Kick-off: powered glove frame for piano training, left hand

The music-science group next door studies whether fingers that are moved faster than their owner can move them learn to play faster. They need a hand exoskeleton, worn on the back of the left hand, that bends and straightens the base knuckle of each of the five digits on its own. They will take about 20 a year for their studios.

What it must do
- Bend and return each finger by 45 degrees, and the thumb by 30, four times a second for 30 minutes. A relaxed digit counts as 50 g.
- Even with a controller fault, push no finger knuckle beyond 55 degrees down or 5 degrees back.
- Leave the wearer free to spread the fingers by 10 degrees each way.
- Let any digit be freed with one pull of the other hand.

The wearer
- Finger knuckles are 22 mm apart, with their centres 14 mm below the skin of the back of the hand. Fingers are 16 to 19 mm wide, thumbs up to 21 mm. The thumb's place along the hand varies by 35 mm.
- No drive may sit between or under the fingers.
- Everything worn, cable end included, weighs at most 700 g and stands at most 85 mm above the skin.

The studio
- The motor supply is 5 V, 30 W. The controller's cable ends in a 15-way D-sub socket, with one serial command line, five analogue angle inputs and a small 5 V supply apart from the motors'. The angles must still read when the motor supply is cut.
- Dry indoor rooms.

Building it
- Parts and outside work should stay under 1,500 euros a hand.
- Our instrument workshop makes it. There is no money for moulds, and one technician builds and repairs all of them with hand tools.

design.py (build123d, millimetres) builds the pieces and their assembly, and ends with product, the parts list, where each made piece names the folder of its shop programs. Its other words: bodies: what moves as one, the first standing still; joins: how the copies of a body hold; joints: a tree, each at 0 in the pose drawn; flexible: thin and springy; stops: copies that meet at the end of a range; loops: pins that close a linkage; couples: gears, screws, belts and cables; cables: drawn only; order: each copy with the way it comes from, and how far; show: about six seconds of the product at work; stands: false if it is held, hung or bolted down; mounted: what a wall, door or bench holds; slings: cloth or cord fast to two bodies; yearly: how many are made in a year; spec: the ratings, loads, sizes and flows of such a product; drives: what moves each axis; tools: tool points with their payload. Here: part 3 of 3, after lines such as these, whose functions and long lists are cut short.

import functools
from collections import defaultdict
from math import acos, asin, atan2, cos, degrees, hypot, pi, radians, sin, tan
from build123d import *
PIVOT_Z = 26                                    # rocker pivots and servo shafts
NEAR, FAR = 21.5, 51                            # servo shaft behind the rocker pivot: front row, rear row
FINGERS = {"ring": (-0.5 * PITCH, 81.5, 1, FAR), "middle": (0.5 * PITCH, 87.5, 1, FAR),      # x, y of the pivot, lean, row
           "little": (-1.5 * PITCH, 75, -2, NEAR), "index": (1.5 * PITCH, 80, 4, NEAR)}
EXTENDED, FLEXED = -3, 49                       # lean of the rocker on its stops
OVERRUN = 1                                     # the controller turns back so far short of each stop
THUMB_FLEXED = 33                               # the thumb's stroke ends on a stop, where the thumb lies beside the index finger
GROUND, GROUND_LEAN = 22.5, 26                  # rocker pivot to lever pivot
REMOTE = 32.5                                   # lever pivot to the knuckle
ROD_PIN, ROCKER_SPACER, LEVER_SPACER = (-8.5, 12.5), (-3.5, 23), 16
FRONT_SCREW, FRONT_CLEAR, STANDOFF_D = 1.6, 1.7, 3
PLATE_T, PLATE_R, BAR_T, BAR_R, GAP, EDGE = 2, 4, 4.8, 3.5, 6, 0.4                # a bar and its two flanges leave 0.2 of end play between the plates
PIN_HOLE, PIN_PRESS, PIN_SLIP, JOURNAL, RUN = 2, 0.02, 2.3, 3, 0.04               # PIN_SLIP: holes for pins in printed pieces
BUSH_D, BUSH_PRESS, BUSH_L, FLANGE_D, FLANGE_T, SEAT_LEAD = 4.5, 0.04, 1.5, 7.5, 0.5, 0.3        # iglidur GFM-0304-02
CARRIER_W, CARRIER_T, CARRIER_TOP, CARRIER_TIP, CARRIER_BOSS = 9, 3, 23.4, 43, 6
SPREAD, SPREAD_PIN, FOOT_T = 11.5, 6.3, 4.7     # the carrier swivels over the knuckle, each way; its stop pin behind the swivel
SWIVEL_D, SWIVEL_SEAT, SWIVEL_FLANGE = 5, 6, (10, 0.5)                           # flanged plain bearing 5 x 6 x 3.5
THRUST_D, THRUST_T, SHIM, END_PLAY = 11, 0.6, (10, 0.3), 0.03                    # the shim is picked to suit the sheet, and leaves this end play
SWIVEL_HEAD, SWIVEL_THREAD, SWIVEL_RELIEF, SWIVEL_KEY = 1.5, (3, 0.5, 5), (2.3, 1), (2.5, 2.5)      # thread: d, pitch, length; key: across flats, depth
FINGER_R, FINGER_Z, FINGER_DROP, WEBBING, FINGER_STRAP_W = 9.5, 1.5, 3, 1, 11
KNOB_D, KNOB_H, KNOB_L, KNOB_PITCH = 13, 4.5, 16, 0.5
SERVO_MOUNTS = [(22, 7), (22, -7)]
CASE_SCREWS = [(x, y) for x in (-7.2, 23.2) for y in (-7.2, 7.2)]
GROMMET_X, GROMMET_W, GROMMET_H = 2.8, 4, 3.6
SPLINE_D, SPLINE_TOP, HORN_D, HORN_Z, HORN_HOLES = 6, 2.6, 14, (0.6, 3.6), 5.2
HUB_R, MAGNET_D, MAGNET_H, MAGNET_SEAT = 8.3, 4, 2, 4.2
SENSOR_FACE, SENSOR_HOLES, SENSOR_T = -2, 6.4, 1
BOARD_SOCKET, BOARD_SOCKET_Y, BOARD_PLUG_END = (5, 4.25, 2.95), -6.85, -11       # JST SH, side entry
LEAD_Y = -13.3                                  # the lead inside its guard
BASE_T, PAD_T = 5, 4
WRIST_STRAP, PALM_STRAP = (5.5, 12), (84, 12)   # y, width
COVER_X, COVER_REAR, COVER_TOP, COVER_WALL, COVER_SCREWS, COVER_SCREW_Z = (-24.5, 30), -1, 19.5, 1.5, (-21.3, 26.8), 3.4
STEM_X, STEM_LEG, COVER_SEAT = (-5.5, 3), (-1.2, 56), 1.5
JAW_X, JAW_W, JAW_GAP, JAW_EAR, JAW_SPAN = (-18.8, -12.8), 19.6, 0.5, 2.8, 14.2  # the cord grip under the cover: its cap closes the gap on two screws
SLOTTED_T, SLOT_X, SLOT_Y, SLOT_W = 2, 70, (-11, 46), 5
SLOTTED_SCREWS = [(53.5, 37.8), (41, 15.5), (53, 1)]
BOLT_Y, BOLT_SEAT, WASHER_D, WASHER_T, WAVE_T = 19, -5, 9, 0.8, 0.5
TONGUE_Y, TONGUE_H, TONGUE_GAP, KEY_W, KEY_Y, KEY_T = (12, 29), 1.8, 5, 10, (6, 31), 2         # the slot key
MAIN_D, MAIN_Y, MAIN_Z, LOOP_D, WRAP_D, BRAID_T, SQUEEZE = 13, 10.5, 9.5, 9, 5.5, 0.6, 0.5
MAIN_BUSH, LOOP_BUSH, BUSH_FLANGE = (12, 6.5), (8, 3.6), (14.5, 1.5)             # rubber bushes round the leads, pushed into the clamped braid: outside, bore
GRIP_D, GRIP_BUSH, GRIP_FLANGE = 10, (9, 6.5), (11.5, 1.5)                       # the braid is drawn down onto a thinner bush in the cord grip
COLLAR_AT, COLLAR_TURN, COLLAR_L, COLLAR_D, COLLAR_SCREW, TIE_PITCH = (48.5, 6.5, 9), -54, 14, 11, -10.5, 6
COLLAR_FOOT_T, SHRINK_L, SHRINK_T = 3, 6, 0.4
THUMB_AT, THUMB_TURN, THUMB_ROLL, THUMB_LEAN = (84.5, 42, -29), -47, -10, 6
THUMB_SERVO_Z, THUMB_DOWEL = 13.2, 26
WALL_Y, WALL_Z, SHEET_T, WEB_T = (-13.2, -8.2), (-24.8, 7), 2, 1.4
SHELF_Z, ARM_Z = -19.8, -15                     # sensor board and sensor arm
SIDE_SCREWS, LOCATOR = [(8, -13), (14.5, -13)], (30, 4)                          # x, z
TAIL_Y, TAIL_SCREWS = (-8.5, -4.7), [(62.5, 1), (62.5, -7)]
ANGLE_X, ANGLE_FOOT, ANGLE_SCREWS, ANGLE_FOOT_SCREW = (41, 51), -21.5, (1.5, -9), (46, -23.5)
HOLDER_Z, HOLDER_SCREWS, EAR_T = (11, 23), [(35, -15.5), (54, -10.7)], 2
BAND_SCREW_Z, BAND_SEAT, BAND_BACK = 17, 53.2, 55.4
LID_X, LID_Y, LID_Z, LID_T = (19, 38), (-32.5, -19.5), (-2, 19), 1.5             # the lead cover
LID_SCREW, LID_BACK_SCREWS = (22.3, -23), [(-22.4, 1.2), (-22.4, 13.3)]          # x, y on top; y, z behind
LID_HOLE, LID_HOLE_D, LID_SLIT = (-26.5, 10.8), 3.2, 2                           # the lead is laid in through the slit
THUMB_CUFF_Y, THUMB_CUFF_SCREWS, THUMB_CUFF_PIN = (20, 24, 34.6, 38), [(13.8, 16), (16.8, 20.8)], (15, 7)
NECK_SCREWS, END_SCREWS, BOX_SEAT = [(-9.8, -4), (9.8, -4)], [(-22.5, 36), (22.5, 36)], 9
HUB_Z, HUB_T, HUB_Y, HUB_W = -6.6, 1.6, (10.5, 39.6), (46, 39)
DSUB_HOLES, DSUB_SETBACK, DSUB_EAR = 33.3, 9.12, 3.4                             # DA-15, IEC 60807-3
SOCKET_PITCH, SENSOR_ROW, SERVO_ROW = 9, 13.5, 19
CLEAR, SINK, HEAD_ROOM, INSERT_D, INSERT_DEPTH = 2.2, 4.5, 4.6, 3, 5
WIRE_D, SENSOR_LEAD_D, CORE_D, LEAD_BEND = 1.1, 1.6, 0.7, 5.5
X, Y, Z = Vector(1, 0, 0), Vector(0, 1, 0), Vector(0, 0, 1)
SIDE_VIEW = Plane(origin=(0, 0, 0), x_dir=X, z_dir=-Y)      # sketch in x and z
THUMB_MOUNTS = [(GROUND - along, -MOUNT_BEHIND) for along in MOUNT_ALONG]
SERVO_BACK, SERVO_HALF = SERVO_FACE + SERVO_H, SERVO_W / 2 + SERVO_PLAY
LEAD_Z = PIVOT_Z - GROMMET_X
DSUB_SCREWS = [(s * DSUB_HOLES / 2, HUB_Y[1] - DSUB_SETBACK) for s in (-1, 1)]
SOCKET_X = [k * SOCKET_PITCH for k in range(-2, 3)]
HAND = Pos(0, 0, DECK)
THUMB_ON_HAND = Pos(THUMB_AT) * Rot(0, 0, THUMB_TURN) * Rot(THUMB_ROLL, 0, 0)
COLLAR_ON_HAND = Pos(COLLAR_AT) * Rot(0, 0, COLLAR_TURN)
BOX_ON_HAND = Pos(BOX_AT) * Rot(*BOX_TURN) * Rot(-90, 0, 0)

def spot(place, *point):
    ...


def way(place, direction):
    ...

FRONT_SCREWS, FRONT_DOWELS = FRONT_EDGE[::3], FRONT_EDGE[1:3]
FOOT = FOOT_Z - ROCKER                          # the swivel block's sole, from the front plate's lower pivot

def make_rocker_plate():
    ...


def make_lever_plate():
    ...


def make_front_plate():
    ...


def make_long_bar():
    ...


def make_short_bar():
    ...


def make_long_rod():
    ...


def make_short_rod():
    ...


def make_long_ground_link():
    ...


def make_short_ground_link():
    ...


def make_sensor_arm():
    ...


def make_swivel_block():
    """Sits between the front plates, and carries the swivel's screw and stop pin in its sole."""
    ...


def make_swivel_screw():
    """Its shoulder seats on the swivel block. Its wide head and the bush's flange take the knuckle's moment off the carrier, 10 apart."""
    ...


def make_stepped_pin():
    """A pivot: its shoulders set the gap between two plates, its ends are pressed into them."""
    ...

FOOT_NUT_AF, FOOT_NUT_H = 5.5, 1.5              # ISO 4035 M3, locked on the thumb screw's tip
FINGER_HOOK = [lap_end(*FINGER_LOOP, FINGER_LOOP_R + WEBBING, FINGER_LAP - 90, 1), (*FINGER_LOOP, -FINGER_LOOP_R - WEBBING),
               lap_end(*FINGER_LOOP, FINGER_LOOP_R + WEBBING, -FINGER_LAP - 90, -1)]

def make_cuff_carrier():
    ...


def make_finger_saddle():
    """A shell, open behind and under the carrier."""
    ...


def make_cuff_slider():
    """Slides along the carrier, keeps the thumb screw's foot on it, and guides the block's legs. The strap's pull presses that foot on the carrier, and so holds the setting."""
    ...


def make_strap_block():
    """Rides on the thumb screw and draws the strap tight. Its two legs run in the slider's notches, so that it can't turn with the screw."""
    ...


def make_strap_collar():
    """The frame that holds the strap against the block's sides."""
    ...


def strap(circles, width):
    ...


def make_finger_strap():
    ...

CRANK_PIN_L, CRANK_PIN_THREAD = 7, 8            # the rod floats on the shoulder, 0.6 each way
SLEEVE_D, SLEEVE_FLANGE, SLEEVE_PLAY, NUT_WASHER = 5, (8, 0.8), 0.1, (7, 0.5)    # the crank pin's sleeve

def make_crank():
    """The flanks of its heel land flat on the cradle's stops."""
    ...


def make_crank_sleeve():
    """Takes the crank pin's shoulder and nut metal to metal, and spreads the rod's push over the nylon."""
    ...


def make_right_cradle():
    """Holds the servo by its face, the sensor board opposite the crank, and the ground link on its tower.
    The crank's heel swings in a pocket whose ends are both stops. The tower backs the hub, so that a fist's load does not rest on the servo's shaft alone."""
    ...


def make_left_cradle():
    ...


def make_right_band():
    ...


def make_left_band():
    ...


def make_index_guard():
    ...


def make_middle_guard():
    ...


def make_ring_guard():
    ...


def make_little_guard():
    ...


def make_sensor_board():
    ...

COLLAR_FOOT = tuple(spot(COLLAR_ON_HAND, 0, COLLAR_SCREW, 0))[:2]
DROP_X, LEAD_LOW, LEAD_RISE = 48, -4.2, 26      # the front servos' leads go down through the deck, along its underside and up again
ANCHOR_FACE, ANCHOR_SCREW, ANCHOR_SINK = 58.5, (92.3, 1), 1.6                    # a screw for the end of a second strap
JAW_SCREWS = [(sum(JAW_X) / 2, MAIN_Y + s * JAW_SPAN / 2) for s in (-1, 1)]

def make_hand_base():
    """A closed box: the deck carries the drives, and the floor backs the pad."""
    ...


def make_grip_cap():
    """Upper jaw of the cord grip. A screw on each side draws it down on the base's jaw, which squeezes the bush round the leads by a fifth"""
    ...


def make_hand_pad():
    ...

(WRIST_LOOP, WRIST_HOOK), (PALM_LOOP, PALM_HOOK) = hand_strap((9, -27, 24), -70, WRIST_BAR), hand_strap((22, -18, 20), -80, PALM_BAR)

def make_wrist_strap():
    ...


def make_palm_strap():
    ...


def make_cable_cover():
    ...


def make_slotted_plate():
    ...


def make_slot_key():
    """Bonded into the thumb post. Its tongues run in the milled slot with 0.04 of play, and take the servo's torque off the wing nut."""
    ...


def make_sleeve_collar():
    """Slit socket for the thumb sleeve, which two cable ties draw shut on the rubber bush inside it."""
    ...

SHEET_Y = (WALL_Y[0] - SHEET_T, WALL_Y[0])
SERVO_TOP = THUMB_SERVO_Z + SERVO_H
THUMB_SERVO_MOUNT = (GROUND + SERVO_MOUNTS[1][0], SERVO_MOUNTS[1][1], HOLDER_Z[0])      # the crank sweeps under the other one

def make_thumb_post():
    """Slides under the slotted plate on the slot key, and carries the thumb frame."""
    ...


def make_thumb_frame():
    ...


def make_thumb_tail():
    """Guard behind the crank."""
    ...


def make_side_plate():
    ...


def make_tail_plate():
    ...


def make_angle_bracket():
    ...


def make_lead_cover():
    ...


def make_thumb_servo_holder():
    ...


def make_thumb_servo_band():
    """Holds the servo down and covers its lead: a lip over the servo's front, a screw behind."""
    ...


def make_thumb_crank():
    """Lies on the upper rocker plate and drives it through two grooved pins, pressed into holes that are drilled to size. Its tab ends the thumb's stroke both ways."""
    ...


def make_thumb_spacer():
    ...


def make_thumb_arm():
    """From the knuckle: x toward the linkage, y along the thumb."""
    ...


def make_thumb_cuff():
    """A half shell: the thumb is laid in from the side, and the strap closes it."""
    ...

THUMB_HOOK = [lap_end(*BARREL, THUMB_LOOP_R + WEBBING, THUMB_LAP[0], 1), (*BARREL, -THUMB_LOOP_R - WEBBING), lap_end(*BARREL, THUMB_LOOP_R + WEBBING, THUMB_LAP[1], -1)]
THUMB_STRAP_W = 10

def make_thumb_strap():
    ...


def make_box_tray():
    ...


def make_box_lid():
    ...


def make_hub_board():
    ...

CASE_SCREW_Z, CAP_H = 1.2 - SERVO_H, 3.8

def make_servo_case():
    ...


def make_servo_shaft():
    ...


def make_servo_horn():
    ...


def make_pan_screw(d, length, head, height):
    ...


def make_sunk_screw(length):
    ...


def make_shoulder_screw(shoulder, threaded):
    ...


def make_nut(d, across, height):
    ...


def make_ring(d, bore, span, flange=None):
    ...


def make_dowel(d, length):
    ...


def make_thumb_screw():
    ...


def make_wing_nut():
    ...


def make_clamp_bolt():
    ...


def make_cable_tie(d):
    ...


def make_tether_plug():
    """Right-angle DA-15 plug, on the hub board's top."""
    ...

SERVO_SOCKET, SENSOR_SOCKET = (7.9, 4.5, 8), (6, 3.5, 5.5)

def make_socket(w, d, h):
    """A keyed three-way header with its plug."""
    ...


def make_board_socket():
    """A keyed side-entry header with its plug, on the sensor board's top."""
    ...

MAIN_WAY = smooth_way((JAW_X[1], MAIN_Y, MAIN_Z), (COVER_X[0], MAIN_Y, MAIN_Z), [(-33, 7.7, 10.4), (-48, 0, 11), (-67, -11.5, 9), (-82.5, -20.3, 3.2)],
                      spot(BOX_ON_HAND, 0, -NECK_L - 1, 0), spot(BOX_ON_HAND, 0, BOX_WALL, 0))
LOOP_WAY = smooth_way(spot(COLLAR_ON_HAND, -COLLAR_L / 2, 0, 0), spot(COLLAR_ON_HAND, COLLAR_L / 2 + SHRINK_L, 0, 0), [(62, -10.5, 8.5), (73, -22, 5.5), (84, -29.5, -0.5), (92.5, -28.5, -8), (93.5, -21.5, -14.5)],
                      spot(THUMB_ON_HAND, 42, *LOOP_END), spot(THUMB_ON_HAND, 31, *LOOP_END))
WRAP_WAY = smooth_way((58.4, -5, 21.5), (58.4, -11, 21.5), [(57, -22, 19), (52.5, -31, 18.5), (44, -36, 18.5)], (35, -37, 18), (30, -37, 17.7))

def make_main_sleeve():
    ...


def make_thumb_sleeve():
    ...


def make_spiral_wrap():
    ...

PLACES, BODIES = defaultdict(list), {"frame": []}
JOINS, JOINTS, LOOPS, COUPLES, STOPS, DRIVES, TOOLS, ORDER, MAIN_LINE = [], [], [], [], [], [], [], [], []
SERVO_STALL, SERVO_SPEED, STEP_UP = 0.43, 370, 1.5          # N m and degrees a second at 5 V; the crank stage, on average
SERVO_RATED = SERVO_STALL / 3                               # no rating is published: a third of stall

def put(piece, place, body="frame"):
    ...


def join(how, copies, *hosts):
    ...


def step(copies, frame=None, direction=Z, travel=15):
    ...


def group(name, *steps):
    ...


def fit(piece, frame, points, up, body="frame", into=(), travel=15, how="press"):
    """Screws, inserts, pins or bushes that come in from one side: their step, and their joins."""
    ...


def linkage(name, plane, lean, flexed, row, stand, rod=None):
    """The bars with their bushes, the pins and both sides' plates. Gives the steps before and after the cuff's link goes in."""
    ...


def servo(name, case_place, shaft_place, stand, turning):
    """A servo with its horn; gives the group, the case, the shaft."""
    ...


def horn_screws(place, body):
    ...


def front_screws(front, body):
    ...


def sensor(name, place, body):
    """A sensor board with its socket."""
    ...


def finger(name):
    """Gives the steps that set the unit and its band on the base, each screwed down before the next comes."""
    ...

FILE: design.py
def thumb():
    t, body = HAND * THUMB_ON_HAND, "thumb unit"
    a = radians(GROUND_LEAN)
    plane = t * Plane(origin=(GROUND, 0, 0), x_dir=(-sin(a), cos(a), 0), z_dir=-Z).location
    # linkage, arm and cuff
    first, closing, plates, rocker, front = linkage("thumb", plane, THUMB_LEAN, THUMB_FLEXED, NEAR, body)
    knuckle = t * Pos(-REMOTE, 0, 0) * Rot(0, 0, GROUND_LEAN + THUMB_LEAN)
    arm, cuff = put("Thumb arm", knuckle, "thumb carrier"), put("Thumb cuff", knuckle, "thumb carrier")
    band, hook = (put(piece, knuckle * Pos(0, sum(THUMB_CUFF_Y[1:3]) / 2, 0), "thumb carrier") for piece in ("Thumb strap", "Thumb hook tape"))
    join("glue", [band], cuff)
    join("sew", [hook], band)
    TOOLS.append({"on": cuff, "at": list(spot(knuckle, 0, sum(THUMB_CUFF_Y[1:3]) / 2, 0)), "payload_kg": 0.05})
    crank_place = rocker * Pos(0, 0, -THUMB_SERVO_Z)
    spacer, sensor_arm = put("Thumb spacer", rocker * Pos(0, 0, GAP / 2 + PLATE_T), "thumb rocker"), put("Sensor arm", rocker * Pos(0, 0, -ARM_Z), "thumb rocker")
    crank = put("Thumb crank", crank_place, "thumb rocker")
    saddle = group("thumb cuff", step(cuff), fit("Insert M2x4", knuckle, [(*p, GAP / 2) for p in THUMB_CUFF_SCREWS], -Z, "thumb carrier", [cuff]),
                   {"put": [band], "in_place": "threaded"}, {"put": [hook], "in_place": "threaded"},
                   fit("Dowel 2x14", knuckle, [(THUMB_CUFF_PIN[0], THUMB_CUFF_Y[3] - 14.2, THUMB_CUFF_PIN[1])], Y, "thumb carrier", [cuff], 20, "glue"))
    pins = fit("Grooved pin 2x10", front, [(*p, -GAP / 2 - PLATE_T) for p in FRONT_DOWELS], Z, "thumb carrier", plates[2])
    join("glue", pins["put"], arm)              # epoxy takes up the play of the printed holes
    links = group("thumb linkage", *first, pins, step(arm, plane), fit("Standoff", front, [(*p, 0) for p in FRONT_SCREWS], Z, "thumb carrier", [arm], how="glue"),
                  closing, *front_screws(front, "thumb carrier"),
                  fit("Grooved pin 2x26", rocker, [(*p, PLATE_T / 2 - ARM_Z - THUMB_DOWEL) for p in (ROD_PIN, ROCKER_SPACER)], Z, "thumb rocker", [*plates[0], sensor_arm, crank], 30),
                  step(spacer, plane), step(sensor_arm, plane), fit("Magnet", rocker, [(0, 0, -ARM_Z - PLATE_T / 2)], Z, "thumb rocker", [sensor_arm], how="glue"),
                  step(saddle, t, Z, 35), fit("Sunk screw M2x10", knuckle, [(*p, -GAP / 2) for p in THUMB_CUFF_SCREWS], -Z, "thumb carrier"))
    # servo in its holder
    motor, case, shaft = servo("thumb", t * Plane(origin=(GROUND, 0, THUMB_SERVO_Z), x_dir=X, z_dir=-Z).location, crank_place, body, "thumb rocker")
    holder, clasp = put("Thumb servo holder", t, body), put("Thumb servo band", t, body)
    drive = group("thumb drive", step(holder), fit("Insert M2x4", t, [(BAND_SEAT, 0, BAND_SCREW_Z)], X, body, [holder]), step(motor, t, Z, 20),
                  fit("Screw M2x6", t, [THUMB_SERVO_MOUNT], -Z, body),
                  step(crank, t, -Z), horn_screws(crank_place, "thumb rocker"), step(clasp, t, Z, 40), fit("Sunk screw M2x6", t, [(BAND_BACK, 0, BAND_SCREW_Z)], X, body))
    DRIVES.append({"joint": "thumb knuckle", "by": [case, shaft], "rated": round(SERVO_RATED, 3), "peak": SERVO_STALL, "speed": SERVO_SPEED, "brake": False})
    # frame
    frame, tail, bracket = (put(piece, t, body) for piece in ("Thumb frame", "Thumb tail", "Angle bracket"))
    side_plate, tail_plate = (put(piece, t * SIDE_VIEW.offset(-y).location, body) for piece, y in (("Side plate", WALL_Y[0]), ("Tail plate", TAIL_Y[1] + SHEET_T)))
    STOPS.extend({"joint": "thumb knuckle", "at": end - THUMB_LEAN, "between": [crank, holder]} for end in (EXTENDED, THUMB_FLEXED))
    board, sensor_holes = sensor("thumb", t * Pos(GROUND, 0, SHELF_Z), body), [(GROUND + s * SENSOR_HOLES, 0) for s in (-1, 1)]
    bumper = group("thumb tail", step(tail), fit("Insert M2x4", t, [(x, TAIL_Y[1] + SHEET_T, z) for x, z in TAIL_SCREWS], -Y, body, [tail]))
    stand = group("thumb frame", step(frame),
                  fit("Insert M2x4", t, [*((*p, -BAR_T / 2) for p in THUMB_MOUNTS), *((*p, SHELF_Z) for p in sensor_holes), *((*p, WALL_Z[1]) for p in HOLDER_SCREWS)], Z, body, [frame], 40),
                  fit("Insert M2x4", t, [(ANGLE_FOOT_SCREW[0], WALL_Y[0], z) for z in ANGLE_SCREWS], -Y, body, [frame]),
                  step(bracket, t, -Y), fit("Screw M2x5", t, [(ANGLE_FOOT_SCREW[0], SHEET_Y[0], z) for z in ANGLE_SCREWS], -Y, body),
                  step(tail_plate, t, Y), step(bumper, t, Y), fit("Sunk screw M2x10", t, [(x, TAIL_Y[0], z) for x, z in TAIL_SCREWS], -Y, body),
                  step(board, t, Y, 20), fit("Screw M2x4", t, [(*p, SHELF_Z + SENSOR_T) for p in sensor_holes], Z, body, travel=35))
    # post
    post, lid, key = put("Thumb post", t, body), put("Lead cover", t, body), put("Slot key", HAND * Pos(SLOT_X, BOLT_Y, 0), body)
    join("glue", [key], post)
    whole = group("thumb unit", step(post),
                  fit("Insert M2x4", t, [(x, SHEET_Y[0], z) for x, z in SIDE_SCREWS], Y, body, [post]),
                  fit("Insert M2x4", t, [(*LID_SCREW, LID_Z[1] - LID_T), (*ANGLE_FOOT_SCREW, ANGLE_FOOT)], Z, body, [post], 45),
                  fit("Insert M2x4", t, [(LID_X[1] - LID_T, *p) for p in LID_BACK_SCREWS], X, body, [post]),
                  step(key, HAND), step(put("Washer", HAND * Pos(SLOT_X, BOLT_Y, BOLT_SEAT), body), HAND, -X),
                  {"put": fit("Clamp bolt", HAND, [(SLOT_X, BOLT_Y, BOLT_SEAT)], -Z, body, [post], how="glue")["put"], "path": [list(Z * -37), list(way(t, Y * -25))]},
                  step(lid, t, X, 30), fit("Grommet", t, [(LID_X[1], *LID_HOLE)], X, body, [lid]),
                  fit("Screw M2x5", t, [(*LID_SCREW, LID_Z[1])], Z, body), fit("Screw M2x5", t, [(LID_X[1], *p) for p in LID_BACK_SCREWS], X, body),
                  fit("Dowel 2x14", t, [(LOCATOR[0], LID_Y[1] - 4, LOCATOR[1])], Y, body, [post], 20, "glue"),
                  step(side_plate, t, Y), step(stand, t, Y, 40), fit("Screw M2x10", t, [(x, WALL_Y[1], z) for x, z in SIDE_SCREWS], Y, body, travel=25),
                  fit("Screw M2x5", t, [(*ANGLE_FOOT_SCREW, ANGLE_FOOT + SHEET_T)], Z, body, travel=45),
                  step(links, t, Z, 45), fit("Screw M2x8", t, [(*p, BAR_T / 2) for p in THUMB_MOUNTS], Z, body),
                  step(drive, t, Z, 30), *(fit(screw, t, [(*p, WALL_Z[1] + EAR_T)], Z, body, travel=40) for screw, p in zip(("Screw M2x5", "Sunk screw M2x6"), HOLDER_SCREWS)))
    washer, wave = put("Washer", HAND * Pos(SLOT_X, BOLT_Y, SLOTTED_T), body), put("Wave washer", HAND * Pos(SLOT_X, BOLT_Y, SLOTTED_T + WASHER_T), body)
    nut = put("Wing nut", HAND * Pos(SLOT_X, BOLT_Y, SLOTTED_T + WASHER_T + WAVE_T) * Rot(0, 0, 45), "wing nut")
    travel = [slot - tongue for slot, tongue in zip(SLOT_Y, TONGUE_Y)]
    JOINTS.insert(0, {"name": "thumb position", "type": "slide", "on": "frame", "moves": body, "at": list(spot(HAND, SLOT_X, BOLT_Y, 0)), "axis": list(Y), "range": travel,
                      "holds_by": [washer, "Slotted plate-1"], "after": {"wing nut": 180}})
    JOINTS.append({"name": "wing nut", "type": "screw", "on": body, "moves": "wing nut", "at": list(spot(HAND, SLOT_X, BOLT_Y, 4)), "axis": list(Z), "pitch": 0.7,
                   "range": [0, 6 * 360], "comes_out": True})
    STOPS.extend({"joint": "thumb position", "at": end, "between": [key, "Slotted plate-1"]} for end in travel)
    return [step(whole, HAND, -Z, 70), step(washer, HAND), step(wave, HAND), step(nut, HAND)]


def connector_box():
    b = HAND * BOX_ON_HAND
    top = b * Pos(0, 0, HUB_Z + HUB_T)
    tray, lid, board, plug = put("Box tray", b), put("Box lid", b), put("Hub board", b * Pos(0, 0, HUB_Z)), put("Tether plug", top)
    sockets = [put(piece, top * Pos(x, y, 0)) for piece, y in (("Servo socket", SERVO_ROW), ("Sensor socket", SENSOR_ROW)) for x in SOCKET_X]
    hose = put("Main sleeve", HAND)
    join("solder", [plug, *sockets], board)
    join("clamp", [hose], tray, lid)
    loom = group("loom", step(hose), fit("Grip bush", HAND, [MAIN_WAY @ 0], X, into=[hose]), fit("Main bush", HAND, [MAIN_WAY @ 1], MAIN_WAY % 1, into=[hose]))
    hub = group("hub", step(board), step([plug, *sockets], b))
    cap = group("box lid", step(lid), fit("Insert M2x4", b, [(*p, 0) for p in END_SCREWS], -Z, into=[lid]))
    return group("connector box", step(tray), fit("Insert M2x4", b, [(*p, 0) for p in NECK_SCREWS], Z, into=[tray]),
                 fit("Insert M3x3", b, [(*p, HUB_Z) for p in DSUB_SCREWS], Z, into=[tray]), step(hub, b, Z, 20),
                 fit("Screw M3x8", top, [(*p, DSUB_EAR) for p in DSUB_SCREWS], Z), step(loom, b, Z, 20), step(cap, b, Z, 20),
                 fit("Screw M2x12", b, [(*p, BOX_SEAT) for p in NECK_SCREWS], Z), fit("Screw M2x12", b, [(*p, -BOX_SEAT) for p in END_SCREWS], -Z))


def whole_robot():
    base, slotted, cover, cap = (put(piece, HAND) for piece in ("Hand base", "Slotted plate", "Cable cover", "Grip cap"))
    collar_place, wrap_place = HAND * COLLAR_ON_HAND, HAND * THUMB_ON_HAND
    collar, loop, wrap = put("Sleeve collar", collar_place), put("Thumb sleeve", HAND), put("Spiral wrap", wrap_place, "thumb unit")
    ties = [put("Collar tie", collar_place * Pos(s * TIE_PITCH / 2, 0, 0) * Rot(0, 90, 0) * Rot(0, 0, -100)) for s in (-1, 1)]
    shrink = put("Sleeve end", collar_place * Pos(COLLAR_L / 2, 0, 0) * Rot(0, 90, 0))
    wrap_tie = put("Wrap tie", wrap_place * Plane(origin=WRAP_WAY @ 0.04, x_dir=Z - X * 0.5, z_dir=WRAP_WAY % 0).location, "thumb unit")
    cushion = put("Hand pad", HAND * Pos(0, 0, -BASE_T - PAD_T))
    straps = [put(piece, HAND * Pos(0, y, 0)) for piece, (y, _) in (("Wrist strap", WRIST_STRAP), ("Palm strap", PALM_STRAP))]
    hooks = [put(piece, HAND * Pos(0, y, 0)) for piece, (y, _) in (("Wrist hook tape", WRIST_STRAP), ("Palm hook tape", PALM_STRAP))]
    units = [move for name in FINGERS for move in finger(name)]
    roof = group("cable cover", step(cover), fit("Insert M2x4", HAND, [(*STEM_LEG, 0)], -Z, into=[cover]))
    join("glue", [cushion], base)
    join("sew", straps, base)                   # by an eye round the bar on the little finger's side
    for hook, webbing in zip(hooks, straps):
        join("sew", [hook], webbing)
    join("tie", ties, collar)
    join("tie", [wrap_tie], wrap)
    join("clamp", [loop], collar)
    join("clamp", ["Main sleeve-1"], base, cap)
    join("glue", [shrink], loop)
    join("glue", [loop], "Thumb post-1")
    MAIN_LINE.extend([
        step(base), fit("Insert M2x4", HAND, [(*p, 0) for p in (*SLOTTED_SCREWS, COLLAR_FOOT)], Z, into=[base]),
        fit("Insert M2x4", HAND, [(x, COVER_SEAT, COVER_SCREW_Z) for x in COVER_SCREWS], -Y, into=[base]),
        fit("Insert M2x4", HAND, [(*p, MAIN_Z - JAW_GAP / 2) for p in JAW_SCREWS], Z, into=[base]),
        step(slotted, HAND), fit("Screw M2x6", HAND, [(*p, SLOTTED_T) for p in SLOTTED_SCREWS], Z),
        fit("Insert M2x3", HAND, [(ANCHOR_FACE - ANCHOR_SINK, *ANCHOR_SCREW)], X, into=[base]), fit("Screw M2x6", HAND, [(ANCHOR_FACE - ANCHOR_SINK, *ANCHOR_SCREW)], X),
        *units, *thumb(),
        step(collar, HAND), fit("Screw M2x6", HAND, [(*COLLAR_FOOT, COLLAR_FOOT_T)], Z),
        {"put": [loop], "in_place": "threaded"}, {"put": [shrink], "in_place": "threaded"}, fit("Thumb bush", collar_place, [(0, 0, 0)], -X, into=[loop], travel=12), {"put": ties, "in_place": "tied"},
        {"put": [wrap], "in_place": "wound"}, {"put": [wrap_tie], "in_place": "tied"},
        step(connector_box(), HAND, Z, 20), step(cap, HAND), fit("Screw M2x6", HAND, [(*p, MAIN_Z + JAW_EAR) for p in JAW_SCREWS], Z), step(roof, HAND, Z, 70),
        fit("Sunk screw M2x6", HAND, [(x, COVER_REAR, COVER_SCREW_Z) for x in COVER_SCREWS], -Y), fit("Sunk screw M2x8", HAND, [(*STEM_LEG, -BASE_T)], -Z),
        step(cushion, HAND, -Z), {"put": straps, "in_place": "threaded"}, {"put": hooks, "in_place": "threaded"}])


whole_robot()


# ---------------------------------------------------------------- leads
def bent(*points):
    """Points and directions along straights with rounded corners; a fourth number gives a corner its own radius."""
    spots = [Vector(tuple(p)[:3]) for p in points]
    run = [(spots[0], (spots[1] - spots[0]).normalized())]
    for a, b, c, given in zip(spots, spots[1:], spots[2:], points[1:]):
        u, v, r = (b - a).normalized(), (c - b).normalized(), (*given, LEAD_BEND)[3]
        half = radians(u.get_angle(v)) / 2
        if half > 0.02:
            marks = [(b - u * r * tan(half), u), (b + (v - u).normalized() * r * (1 / cos(half) - 1), (u + v).normalized()), (b + v * r * tan(half), v)]
            run += [m for m in (marks if half > 0.4 else marks[::2]) if (m[0] - run[-1][0]).dot(u) > 0.3]
    return run


def carried(run, side):
    """A direction across the run that follows it without twisting."""
    sides, last = [], run[0][1]
    for _, d in run:
        if last.cross(d).length > 1e-6:
            side = side.rotate(Axis((0, 0, 0), last.cross(d)), last.get_angle(d))
        side, last = (side - d * side.dot(d)).normalized(), d
        sides.append(side)
    return sides


def laid_flat(run, side, marks):
    """The same, but twisted over the four points before each mark (number of the point, direction) until it lies along that direction."""
    sides = carried(run, side)
    for n, wanted in marks:
        turn = (degrees(atan2(sides[n].cross(wanted).dot(run[n][1]), sides[n].dot(wanted))) + 90) % 180 - 90
        sides = [s.rotate(Axis((0, 0, 0), d), turn * min(max((k - n + 4) / 4, 0), 1)) for k, (s, (_, d)) in enumerate(zip(sides, run))]
    return sides


def inside(path, up, across, count):
    """Through a sleeve, so far off its middle."""
    run = [(path @ (k / count), path % (k / count)) for k in range(count + 1)]
    return [(p + side * up + d.cross(side) * across, d) for (p, d), side in zip(run, carried(run, Z))]


def moved(place, run):
    return [(spot(place, p), way(place, d)) for p, d in run]


def leads():
    """Five three-wire servo leads and five sensor leads, each from its servo or its sensor's socket to its socket on the hub board."""
    def slot(radius, angle):
        return radius * cos(radians(angle)), radius * sin(radians(angle))

    def trunk(place, x):
        return [(x, MAIN_Y + place[1], MAIN_Z + place[0]), (JAW_X[1], MAIN_Y + place[1], MAIN_Z + place[0])]
    # In the main sleeve the five flat leads lie on each other, with the round ones beside them: up and across.
    slots = {name: ((k * WIRE_D, 0.25), cord) for k, (name, cord) in enumerate(
        (("index", (-1.6, -2.2)), ("little", (0, -2.2)), ("ring", (-0.8, 2.7)), ("middle", (0.8, 2.7)), ("thumb", (1.6, -2.2))), -2)}
    servo_runs, sensor_runs = {}, {}
    for name, (x, pivot, _, row) in FINGERS.items():
        s, y, (ribbon, cord) = (1 if x > 0 else -1), pivot - row, slots[name]
        back, lane, board = x + s * (SERVO_BACK + GROMMET_H / 2), y + LEAD_Y, x + s * (SENSOR_FACE + BOARD_SOCKET[2] / 2)
        onward = {"ring": [(-14, lane, LEAD_Z), (-8, lane, 10), (6, lane, 10), *trunk(ribbon, 6)],
                  "middle": [(16, lane, LEAD_Z), (11, lane, 13.5), (0, lane, 13.5), *trunk(ribbon, 0)]}.get(
            name, [(s * DROP_X, lane, LEAD_Z, 4), (s * DROP_X, lane, LEAD_LOW, 4), (s * 3, lane, LEAD_LOW), (s * 3, LEAD_RISE + 4, LEAD_LOW), (s * 3, LEAD_RISE - 6, 6), *trunk(ribbon, s * 3)])
        servo_runs[name] = bent((back, y - GROMMET_W / 2, LEAD_Z), (back, lane, LEAD_Z), *onward)
        onward = [(x - s * 7.5, y, 10.3, 3.5), (x - s * 7.5, y + 14, 7, 3.5), (s * 5.2, y + 14, 7), (s * 5.2, 35, 7)] if row == NEAR else [(s * 6.3, y - 1, 10, 2.5)]
        sensor_runs[name] = bent((board, y, PIVOT_Z + BOARD_PLUG_END), (board, y, 11, 2.5), *onward, *trunk(cord, onward[-1][0]))
    on_thumb = {}
    for runs, up, k, turns in ((servo_runs, -0.6, 0, [(27, 15.5, 15)]), (sensor_runs, 0.8, 1, [(28, 11, 12.5)])):
        loop = [(p, -d) for p, d in inside(LOOP_WAY, up, 0, 12)[::-1]]
        mouth = spot(THUMB_ON_HAND.inverse(), loop[0][0])
        if runs is servo_runs:
            high, wrap = SERVO_TOP + 1.3, inside(WRAP_WAY, 0, 0, 7)
            start = [*bent((GROUND + GROMMET_X + GROMMET_W / 2, 0, high), (50, 0, high), ((WRAP_WAY @ 0).X, 2, (WRAP_WAY @ 0).Z + 0.5), WRAP_WAY @ 0), *wrap[1:-1],
                     *bent(WRAP_WAY @ 1, (23.5, *tuple(WRAP_WAY @ 1)[1:]), (23.5, mouth.Y, mouth.Z), mouth)]
        else:
            low, (y, z) = SHELF_Z + SENSOR_T + BOARD_SOCKET[2] / 2, LID_HOLE
            start = bent((GROUND, BOARD_PLUG_END, low), (GROUND, -17, low), (27.5, y - 1, low), (27.5, y, z), (44.5, y, z), (44.5, y - 1, 22), (28, -30, 21.5), (22, -41, 19), (22, mouth.Y, mouth.Z), mouth)
        end, heading = loop[-1]
        runs["thumb"] = [*moved(THUMB_ON_HAND, start), *loop[:-1], *bent(end, end + heading * (6, 4)[k], *turns, *trunk(slots["thumb"][k], 14))]
        on_thumb[k] = len(start) + 5
    flat_cores = [(WIRE_D, colour, (n * WIRE_D, 0)) for n, colour in enumerate(("black", "red", "white"), -1)]
    round_cores = [(CORE_D, "black", slot((SENSOR_LEAD_D - CORE_D) / 2, a)) for a in (0, 120, 240)]
    cables = []
    for k, (runs, row, top) in enumerate(((servo_runs, SERVO_ROW, SERVO_SOCKET[2] + WIRE_D / 2), (sensor_runs, SENSOR_ROW, SENSOR_SOCKET[2] + SENSOR_LEAD_D / 2))):
        sleeved = {name: inside(MAIN_WAY, *slots[name][k], 12) for name in runs}
        for x, name in zip(SOCKET_X, sorted(runs, key=lambda n: spot(BOX_ON_HAND.inverse(), sleeved[n][-1][0]).X)):
            (mouth, heading), socket = sleeved[name][-1], spot(BOX_ON_HAND, x, row - 1, HUB_Z + HUB_T + top)
            chord = (socket - mouth).normalized()
            run = [*runs[name], *sleeved[name], (socket, chord * 2 * chord.dot(heading) - heading)]
            marks = [(on_thumb[k] + 5, way(COLLAR_ON_HAND, Y))] * (name == "thumb") + [(len(runs[name]), Y)]
            sides = laid_flat(run, way(THUMB_ON_HAND, Y) if name == "thumb" else X * (1 if FINGERS[name][0] > 0 else -1), marks)
            for d, colour, (across, up) in (flat_cores, round_cores)[k]:
                cables.append({"d": d, "finish": f"{colour} plastic", "through": [
                    ["thumb unit" if name == "thumb" and n < on_thumb[k] else "frame", list(spot(HAND, p + side * across + heading.cross(side) * up)), list(heading)]
                    for n, ((p, heading), side) in enumerate(zip(run, sides))]})
    return cables


def copies(piece, shape):
    return [place * shape for place in PLACES[piece]]


if __name__ == "__main__":
    assembly = Compound(children=[
        *copies("Hand base", make_hand_base()),  # Hand base
        *copies("Hand pad", make_hand_pad()),  # Hand pad
        *copies("Wrist strap", make_wrist_strap()),  # Wrist strap
        *copies("Palm strap", make_palm_strap()),  # Palm strap
        *copies("Cable cover", make_cable_cover()),  # Cable cover
        *copies("Grip cap", make_grip_cap()),  # Grip cap
        *copies("Right cradle", make_right_cradle()),  # Right cradle
        *copies("Left cradle", make_left_cradle()),  # Left cradle
        *copies("Right band", make_right_band()),  # Right band
        *copies("Left band", make_left_band()),  # Left band
        *copies("Index guard", make_index_guard()),  # Index guard
        *copies("Middle guard", make_middle_guard()),  # Middle guard
        *copies("Ring guard", make_ring_guard()),  # Ring guard
        *copies("Little guard", make_little_guard()),  # Little guard
        *copies("Crank", make_crank()),  # Crank
        *copies("Crank sleeve", make_crank_sleeve()),  # Crank sleeve
        *copies("Long rod", make_long_rod()),  # Long rod
        *copies("Short rod", make_short_rod()),  # Short rod
        *copies("Long ground link", make_long_ground_link()),  # Long ground link
        *copies("Short ground link", make_short_ground_link()),  # Short ground link
        *copies("Rocker plate", make_rocker_plate()),  # Rocker plate
        *copies("Lever plate", make_lever_plate()),  # Lever plate
        *copies("Front plate", make_front_plate()),  # Front plate
        *copies("Long bar", make_long_bar()),  # Long bar
        *copies("Short bar", make_short_bar()),  # Short bar
        *copies("Stepped pin", make_stepped_pin()),  # Stepped pin
        *copies("Swivel block", make_swivel_block()),  # Swivel block
        *copies("Swivel screw", make_swivel_screw()),  # Swivel screw
        *copies("Cuff carrier", make_cuff_carrier()),  # Cuff carrier
        *copies("Finger saddle", make_finger_saddle()),  # Finger saddle
        *copies("Cuff slider", make_cuff_slider()),  # Cuff slider
        *copies("Strap block", make_strap_block()),  # Strap block
        *copies("Strap collar", make_strap_collar()),  # Strap collar
        *copies("Finger strap", make_finger_strap()),  # Finger strap
        *copies("Sensor board", make_sensor_board()),  # Sensor board
        *copies("Slotted plate", make_slotted_plate()),  # Slotted plate
        *copies("Slot key", make_slot_key()),  # Slot key
        *copies("Sleeve collar", make_sleeve_collar()),  # Sleeve collar
        *copies("Thumb post", make_thumb_post()),  # Thumb post
        *copies("Thumb frame", make_thumb_frame()),  # Thumb frame
        *copies("Thumb tail", make_thumb_tail()),  # Thumb tail
        *copies("Side plate", make_side_plate()),  # Side plate
        *copies("Tail plate", make_tail_plate()),  # Tail plate
        *copies("Angle bracket", make_angle_bracket()),  # Angle bracket
        *copies("Lead cover", make_lead_cover()),  # Lead cover
        *copies("Thumb servo holder", make_thumb_servo_holder()),  # Thumb servo holder
        *copies("Thumb servo band", make_thumb_servo_band()),  # Thumb servo band
        *copies("Thumb crank", make_thumb_crank()),  # Thumb crank
        *copies("Thumb spacer", make_thumb_spacer()),  # Thumb spacer
        *copies("Sensor arm", make_sensor_arm()),  # Sensor arm
        *copies("Thumb arm", make_thumb_arm()),  # Thumb arm
        *copies("Thumb cuff", make_thumb_cuff()),  # Thumb cuff
        *copies("Thumb strap", make_thumb_strap()),  # Thumb strap
        *copies("Box tray", make_box_tray()),  # Box tray
        *copies("Box lid", make_box_lid()),  # Box lid
        *copies("Hub board", make_hub_board()),  # Hub board
        *copies("Servo case", make_servo_case()),  # Servo case
        *copies("Servo shaft", make_servo_shaft()),  # Servo shaft
        *copies("Servo case screw", make_pan_screw(1.6, 6, 3.2, 1.3)),  # Servo case screw
        *copies("Servo horn", make_servo_horn()),  # Servo horn
        *copies("Flanged bush", make_ring(BUSH_D + BUSH_PRESS, JOURNAL, (-BUSH_L, 0), (FLANGE_D, FLANGE_T))),  # Flanged bush
        *copies("Crank pin", make_shoulder_screw(CRANK_PIN_L, CRANK_PIN_THREAD)),  # Crank pin
        *copies("Large washer M2", make_ring(NUT_WASHER[0], CLEAR, (0, NUT_WASHER[1]))),  # Large washer M2
        *copies("Nut M2", make_nut(2, 4, 1.6)),  # Nut M2
        *copies("Swivel bush", make_ring(SWIVEL_SEAT + BUSH_PRESS, SWIVEL_D, (-CARRIER_T, 0), SWIVEL_FLANGE)),  # Swivel bush
        *copies("Thrust washer", make_ring(THRUST_D, SWIVEL_D + 0.1, (0, THRUST_T))),  # Thrust washer
        *copies("Swivel shim", make_ring(SHIM[0], SWIVEL_D + 0.1, (0, SHIM[1]))),  # Swivel shim
        *copies("Standoff", make_ring(STANDOFF_D, FRONT_SCREW, (-GAP / 2, GAP / 2))),  # Standoff
        *copies("Thin nut M3", make_nut(3, FOOT_NUT_AF, FOOT_NUT_H)),  # Thin nut M3
        *copies("Thumb screw", make_thumb_screw()),  # Thumb screw
        *copies("Brass washer", make_ring(7, 3.2, (0, 0.5))),  # Brass washer
        *copies("Magnet", make_dowel(MAGNET_D, MAGNET_H)),  # Magnet
        *copies("Wing nut", make_wing_nut()),  # Wing nut
        *copies("Washer", make_ring(WASHER_D, 4.3, (0, WASHER_T))),  # Washer
        *copies("Wave washer", make_ring(WASHER_D, 4.3, (0, WAVE_T))),  # Wave washer
        *copies("Clamp bolt", make_clamp_bolt()),  # Clamp bolt
        *copies("Screw M1.6x4", make_pan_screw(1.6, 4, 3.2, 1.3)),  # Screw M1.6x4
        *copies("Screw M2x4", make_pan_screw(2, 4, 4, 1.6)),  # Screw M2x4
        *copies("Screw M2x5", make_pan_screw(2, 5, 4, 1.6)),  # Screw M2x5
        *copies("Screw M2x6", make_pan_screw(2, 6, 4, 1.6)),  # Screw M2x6
        *copies("Screw M2x8", make_pan_screw(2, 8, 4, 1.6)),  # Screw M2x8
        *copies("Screw M2x10", make_pan_screw(2, 10, 4, 1.6)),  # Screw M2x10
        *copies("Screw M2x12", make_pan_screw(2, 12, 4, 1.6)),  # Screw M2x12
        *copies("Screw M3x8", make_pan_screw(3, 8, 5.6, 2.4)),  # Screw M3x8
        *copies("Sunk screw M2x5", make_sunk_screw(5)),  # Sunk screw M2x5
        *copies("Sunk screw M2x6", make_sunk_screw(6)),  # Sunk screw M2x6
        *copies("Sunk screw M2x8", make_sunk_screw(8)),  # Sunk screw M2x8
        *copies("Sunk screw M2x10", make_sunk_screw(10)),  # Sunk screw M2x10
        *copies("Insert M2x3", make_ring(3, 2, (-3, 0))),  # Insert M2x3
        *copies("Insert M2x4", make_ring(3, 2, (-4, 0))),  # Insert M2x4
        *copies("Insert M3x3", make_ring(4, 3, (-3, 0))),  # Insert M3x3
        *copies("Grooved pin 2x6", make_dowel(PIN_HOLE + PIN_PRESS, 6)),  # Grooved pin 2x6
        *copies("Grooved pin 2x10", make_dowel(PIN_HOLE + PIN_PRESS, 10)),  # Grooved pin 2x10
        *copies("Dowel 2x14", make_dowel(2, 14)),  # Dowel 2x14
        *copies("Grooved pin 2x26", make_dowel(PIN_HOLE + PIN_PRESS, THUMB_DOWEL)),  # Grooved pin 2x26
        *copies("Tether plug", make_tether_plug()),  # Tether plug
        *copies("Servo socket", make_socket(*SERVO_SOCKET)),  # Servo socket
        *copies("Sensor socket", make_socket(*SENSOR_SOCKET)),  # Sensor socket
        *copies("Board socket", make_board_socket()),  # Board socket
        *copies("Main sleeve", make_main_sleeve()),  # Main sleeve
        *copies("Thumb sleeve", make_thumb_sleeve()),  # Thumb sleeve

        *copies("Main bush", make_ring(*MAIN_BUSH, (JAW_X[0] - JAW_X[1], 0), BUSH_FLANGE)),  # Main bush
        *copies("Grip bush", make_ring(*GRIP_BUSH, (JAW_X[0] - JAW_X[1], 0), GRIP_FLANGE)),  # Grip bush
        *copies("Sleeve end", make_ring(LOOP_D + 2 * SHRINK_T, LOOP_D, (0, SHRINK_L))),  # Sleeve end
        *copies("Thumb bush", make_ring(*LOOP_BUSH, (-TIE_PITCH + 1, TIE_PITCH - 1))),  # Thumb bush
        *copies("Wrist hook tape", strap(WRIST_HOOK, WRIST_STRAP[1])),  # Wrist hook tape
        *copies("Palm hook tape", strap(PALM_HOOK, PALM_STRAP[1])),  # Palm hook tape
        *copies("Thumb hook tape", strap(THUMB_HOOK, THUMB_STRAP_W)),  # Thumb hook tape
        *copies("Finger hook tape", strap(FINGER_HOOK, FINGER_STRAP_W)),  # Finger hook tape
        *copies("Spiral wrap", make_spiral_wrap()),  # Spiral wrap
        *copies("Grommet", make_ring(LID_HOLE_D + 0.2, 1.9, (-2.5, 0), (4.6, 0.8))),  # Grommet
        *copies("Collar tie", make_cable_tie(COLLAR_D)),  # Collar tie
        *copies("Wrap tie", make_cable_tie(WRAP_D)),  # Wrap tie
    ])


def made(folder, material, finish):
    return {"folder": folder, "material": material, "finish": finish}


def family(material, finish, *names):
    return {name: made(name.lower().replace(" ", "_"), material, finish) for name in names}


def steel(name):
    return {"bought": name, "finish": "stainless steel"}


def thread(d, pitch, start, depth, male=False):
    return {"male": male, "d": d, "pitch": pitch, "from": list(start), "to": [*start[:2], start[2] + depth]}


def stroke(seconds, **leans):
    drawn = {"thumb": THUMB_LEAN, **{name: finger[2] for name, finger in FINGERS.items()}}
    return {"move": {f"{name} knuckle": lean - drawn[name] for name, lean in leans.items()}, "seconds": seconds}


def spread(seconds, **angles):
    """The wearer spreads the fingers."""
    return {"move": {f"{name} spread": angle for name, angle in angles.items()}, "seconds": seconds}


RAISED, STRUCK = EXTENDED + OVERRUN, FLEXED - OVERRUN
SERVO = "digital robot servo 36 x 20 x 25, metal gears, serial bus, 5 V, 0.43 N m, 1.2 A"
product = {
    "name": "Five-finger hand exoskeleton for piano training",
    "yearly": 20,
    "pieces": {
        **family("PA12", "#2e2e31 plastic", "Hand base", "Cable cover", "Grip cap", "Right cradle", "Left cradle", "Right band", "Left band", "Index guard", "Middle guard",
                 "Ring guard", "Little guard", "Crank", "Finger saddle", "Cuff slider", "Strap block", "Strap collar", "Thumb post", "Thumb frame", "Thumb tail",
                 "Thumb servo holder", "Thumb servo band", "Thumb crank", "Thumb spacer", "Thumb arm", "Thumb cuff", "Box tray", "Box lid"),
        **family("aluminium 6061-T6", "aluminium", "Rocker plate", "Lever plate", "Front plate", "Cuff carrier", "Crank sleeve", "Sensor arm", "Slotted plate"),
        **family("aluminium 6061-T6", "#1d1d20 anodised", "Long rod", "Short rod", "Long ground link", "Short ground link", "Long bar", "Short bar", "Slot key"),
        **family("aluminium 5052-H32", "aluminium", "Side plate", "Tail plate", "Angle bracket", "Lead cover"),
        **family("fabric", "black fabric", "Wrist strap", "Palm strap", "Finger strap", "Thumb strap"),
        "Sleeve collar": {**made("sleeve_collar", "PA12", "#2e2e31 plastic"), "flexible": True},       # only its slit ring gives
        "Hand pad": made("hand_pad", "foam", "black foam"),
        "Stepped pin": made("stepped_pin", "stainless steel 303", "stainless steel"),
        "Swivel block": {**made("swivel_block", "aluminium 6061-T6", "aluminium"), "threads": [
            {"male": False, "d": SWIVEL_THREAD[0], "pitch": SWIVEL_THREAD[1], "from": [0, FOOT, 0], "to": [0, FOOT + SWIVEL_THREAD[2], 0]}]},
        "Swivel screw": {**made("swivel_screw", "aluminium 7075-T6", "#55565a anodised"),
                         "threads": [thread(*SWIVEL_THREAD[:2], (0, 0, -SWIVEL_RELIEF[1]), SWIVEL_RELIEF[1] - SWIVEL_THREAD[2], True)]},
        "Sensor board": made("sensor_board", "FR4", "#12241a plastic"),
        "Hub board": made("hub_board", "FR4", "green plastic"),
        "Servo case": {"bought": SERVO, "finish": "#35363a plastic", "grams": 25, "threads": [
            *(thread(2, 0.4, (*p, 0), -5) for p in SERVO_MOUNTS), *(thread(1.6, 0.35, (*p, CASE_SCREW_Z), 7) for p in CASE_SCREWS)]},
        "Servo shaft": {"bought": SERVO, "finish": "steel", "material": "steel", "grams": 1.5, "threads": [thread(2, 0.4, (0, 0, SPLINE_TOP), -6)]},
        "Servo case screw": {"bought": "ISO7045 M1.6x6", "finish": "stainless steel"},
        "Servo horn": {"bought": "round servo horn 14 mm, 20 teeth", "finish": "#1d1d20 anodised", "material": "aluminium", "grams": 1,
                       "threads": [thread(2, 0.4, (s * HORN_HOLES, 0, HORN_Z[1]), HORN_Z[0] - HORN_Z[1]) for s in (-1, 1)]},
        "Flanged bush": {"bought": "flanged polymer plain bearing 3 x 4.5 x 2, flange 7.5", "finish": "dark grey plastic", "material": "acetal (POM)", "grams": 0.04},
        "Crank pin": {"bought": "shoulder screw 3 x 7, M2 x 8, with locking patch", "finish": "stainless steel", "material": "stainless steel 304", "grams": 0.75,
                      "threads": [thread(2, 0.4, (0, 0, 0), -CRANK_PIN_THREAD, True)]},
        "Large washer M2": {**steel("large washer for M2, 2.2 x 7 x 0.5"), "material": "stainless steel 304", "grams": 0.14},
        "Nut M2": steel("ISO4032 M2"),
        "Swivel bush": {"bought": "flanged polymer plain bearing 5 x 6 x 3.5, flange 10", "finish": "dark grey plastic", "material": "acetal (POM)", "grams": 0.08},
        "Thrust washer": {"bought": "polymer thrust washer 5 x 11 x 0.6", "finish": "grey plastic", "material": "acetal (POM)", "grams": 0.06},
        "Swivel shim": {**steel("shim ring DIN 988, 5 x 10 x 0.3, picked from 0.1 to 0.5 in steps of 0.02"), "material": "stainless steel 304", "grams": 0.14},
        "Standoff": {"bought": "round aluminium standoff 3 x 6, tapped M1.6 through", "finish": "aluminium", "material": "aluminium", "grams": 0.09,
                     "threads": [thread(FRONT_SCREW, 0.35, (0, 0, GAP / 2), -GAP)]},
        "Thin nut M3": steel("ISO4035 M3"),
        "Thumb screw": {"bought": "knurled aluminium thumb screw M3 x 16, head 13, black anodised, with locking patch", "finish": "#26262a anodised", "material": "aluminium", "grams": 1.9,
                        "threads": [thread(3, KNOB_PITCH, (0, 0, 0), -KNOB_L, True)]},
        "Brass washer": {"bought": "ISO7089 M3", "finish": "brass"},
        # Its poles may lie any way: each sensor's zero and a span of 60 degrees are burnt in through two pads, with the crank on the stop
        # that it counts up from: the flexion stop on one side of the hand, the extension stop on the other.
        "Magnet": {"bought": "neodymium disc 4 x 2, diametrically magnetised, for AS5600", "finish": "chrome", "material": "steel", "grams": 0.19},
        "Wing nut": steel("DIN315 M4"),
        "Washer": steel("ISO7089 M4"),
        "Wave washer": steel("DIN137 M4"),
        "Clamp bolt": steel("ISO4017 M4x12"),
        "Screw M1.6x4": steel("ISO7045 M1.6x4"),
        "Screw M2x4": steel("ISO7045 M2x4"),
        "Screw M2x5": steel("ISO7045 M2x5"),
        "Screw M2x6": steel("ISO7045 M2x6"),
        "Screw M2x8": steel("ISO7045 M2x8"),
        "Screw M2x10": steel("ISO7045 M2x10"),
        "Screw M2x12": steel("ISO7045 M2x12"),
        "Screw M3x8": steel("ISO7045 M3x8"),
        "Sunk screw M2x5": steel("ISO10642 M2x5"),
        "Sunk screw M2x6": steel("ISO10642 M2x6"),
        "Sunk screw M2x8": steel("ISO10642 M2x8"),
        "Sunk screw M2x10": steel("ISO10642 M2x10"),
        "Insert M2x3": {"bought": "INSERT M2x3"},
        "Insert M2x4": {"bought": "INSERT M2x4"},
        "Insert M3x3": {"bought": "INSERT M3x3"},
        "Dowel 2x14": steel("ISO2338 2x14"),
        "Grooved pin 2x6": {**steel("grooved pin ISO 8740, 2 x 6"), "material": "stainless steel 303", "grams": 0.15},
        "Grooved pin 2x10": {**steel("grooved pin ISO 8740, 2 x 10"), "material": "stainless steel 303", "grams": 0.25},
        "Grooved pin 2x26": {**steel("grooved pin ISO 8740, 2 x 26"), "material": "stainless steel 303", "grams": 0.65},
        "Tether plug": {"bought": "D-sub plug DA-15, right-angle, with screw locks, 3 A a pin", "finish": "zinc steel", "grams": 9},
        "Servo socket": {"bought": "JST PH header with plug, 3-way, 2 A", "finish": "white plastic", "grams": 0.3},
        "Sensor socket": {"bought": "JST ZH header with plug, 3-way, 1 A", "finish": "white plastic", "grams": 0.2},
        "Board socket": {"bought": "JST SH side-entry header with plug, 3-way, 1 A", "finish": "white plastic", "grams": 0.08},
        # The leads take up 24 mm2. Drawn shut, the box's neck leaves 19 mm2 inside braid and bush, and the cord grip 18; each flange lies behind its jaws.
        "Main bush": {"bought": "split rubber strain-relief bush 6.5 x 12 x 6, flange 14.5", "finish": "black rubber", "material": "rubber", "grams": 0.8},
        "Grip bush": {"bought": "split rubber strain-relief bush 6.5 x 9 x 6, flange 11.5", "finish": "black rubber", "material": "rubber", "grams": 0.35},
        "Sleeve end": {"bought": "adhesive-lined heat-shrink tube 12 mm, 6 long", "finish": "black rubber", "material": "rubber", "grams": 0.08},
        "Thumb bush": {"bought": "split rubber strain-relief bush 3.6 x 8 x 10", "finish": "black rubber", "material": "rubber", "grams": 0.4},
        "Wrist hook tape": {"bought": "sew-on hook tape 12 x 40", "finish": "black fabric", "material": "fabric", "grams": 0.15},
        "Palm hook tape": {"bought": "sew-on hook tape 12 x 40", "finish": "black fabric", "material": "fabric", "grams": 0.15},
        "Thumb hook tape": {"bought": "sew-on hook tape 10 x 21", "finish": "black fabric", "material": "fabric", "grams": 0.1},
        "Finger hook tape": {"bought": "sew-on hook tape 11 x 21", "finish": "black fabric", "material": "fabric", "grams": 0.08},
        "Main sleeve": {"bought": "braided cable sleeve 13 mm", "finish": "black fabric", "material": "fabric", "grams": 2},
        "Thumb sleeve": {"bought": "braided cable sleeve 9 mm", "finish": "black fabric", "material": "fabric", "grams": 1.5},
        "Spiral wrap": {"bought": "spiral cable wrap 5.5 mm", "finish": "black plastic", "material": "HDPE", "grams": 0.5, "flexible": True},
        "Grommet": {"bought": "split rubber cable grommet for a 3.2 mm hole", "finish": "#8c1c2c rubber", "material": "rubber", "grams": 0.03},
        "Collar tie": {"bought": "cable tie 2.5 x 100", "finish": "black plastic", "material": "PA6", "grams": 0.2, "flexible": True},
        "Wrap tie": {"bought": "cable tie 2.5 x 60", "finish": "black plastic", "material": "PA6", "grams": 0.1, "flexible": True},
    },
    "bodies": BODIES, "joins": JOINS, "joints": JOINTS, "loops": LOOPS, "couples": COUPLES, "stops": STOPS, "drives": DRIVES, "tools": TOOLS,
    "slings": [["Thumb sleeve-1", "frame", "thumb unit"]],
    # Servo rail 5 V: from the bench supply, its 8 A fuse and its stop button, through the tether plug (3 + 4 pins, 9 A); 6 A with all five
    #   servos stalled. On the hub board each servo has a fast 1.5 A fuse, under the 2 A of its socket and lead. Each servo has its own H-bridge
    #   and potentiometer, and a three-wire lead (1.2 A: black 0 V, red 5 V, white serial bus). The stop button cuts this rail. No brakes, no fan.
    # Sensor rail 5 V: the reference of the controller's converter, ahead of the stop button, with a 0 V of its own: two pins of the tether plug
    #   that carry no motor current, and a 0.2 A resettable fuse; the five sensor boards draw 40 mA. Each has a three-core lead (5 V, angle, 0 V)
    #   with a plug at both ends, and each angle has its own pin on the tether plug.
    "cables": leads(),
    "order": ORDER + MAIN_LINE,
    "show": [*(stroke(seconds, index=a, ring=a, middle=b, little=b) for seconds in (0.5, 0.25, 0.25) for a, b in ((STRUCK, RAISED), (RAISED, STRUCK))),
             stroke(0.5, middle=RAISED, little=RAISED, thumb=RAISED), stroke(0.6, thumb=THUMB_FLEXED - OVERRUN), stroke(0.6, thumb=THUMB_LEAN),
             spread(0.5, index=SPREAD, middle=SPREAD / 3, ring=-SPREAD / 3, little=-SPREAD), stroke(0.7, **dict.fromkeys(FINGERS, STRUCK)),
             stroke(0.7, **{name: finger[2] for name, finger in FINGERS.items()}), spread(0.4, **dict.fromkeys(FINGERS, 0))],
    "stands": False,
    "mounted": ["Hand base-1"],                 # it is worn, strapped to the back of the hand
    "spec": {"grams": 530, "volts": 5, "watts": 30},
}
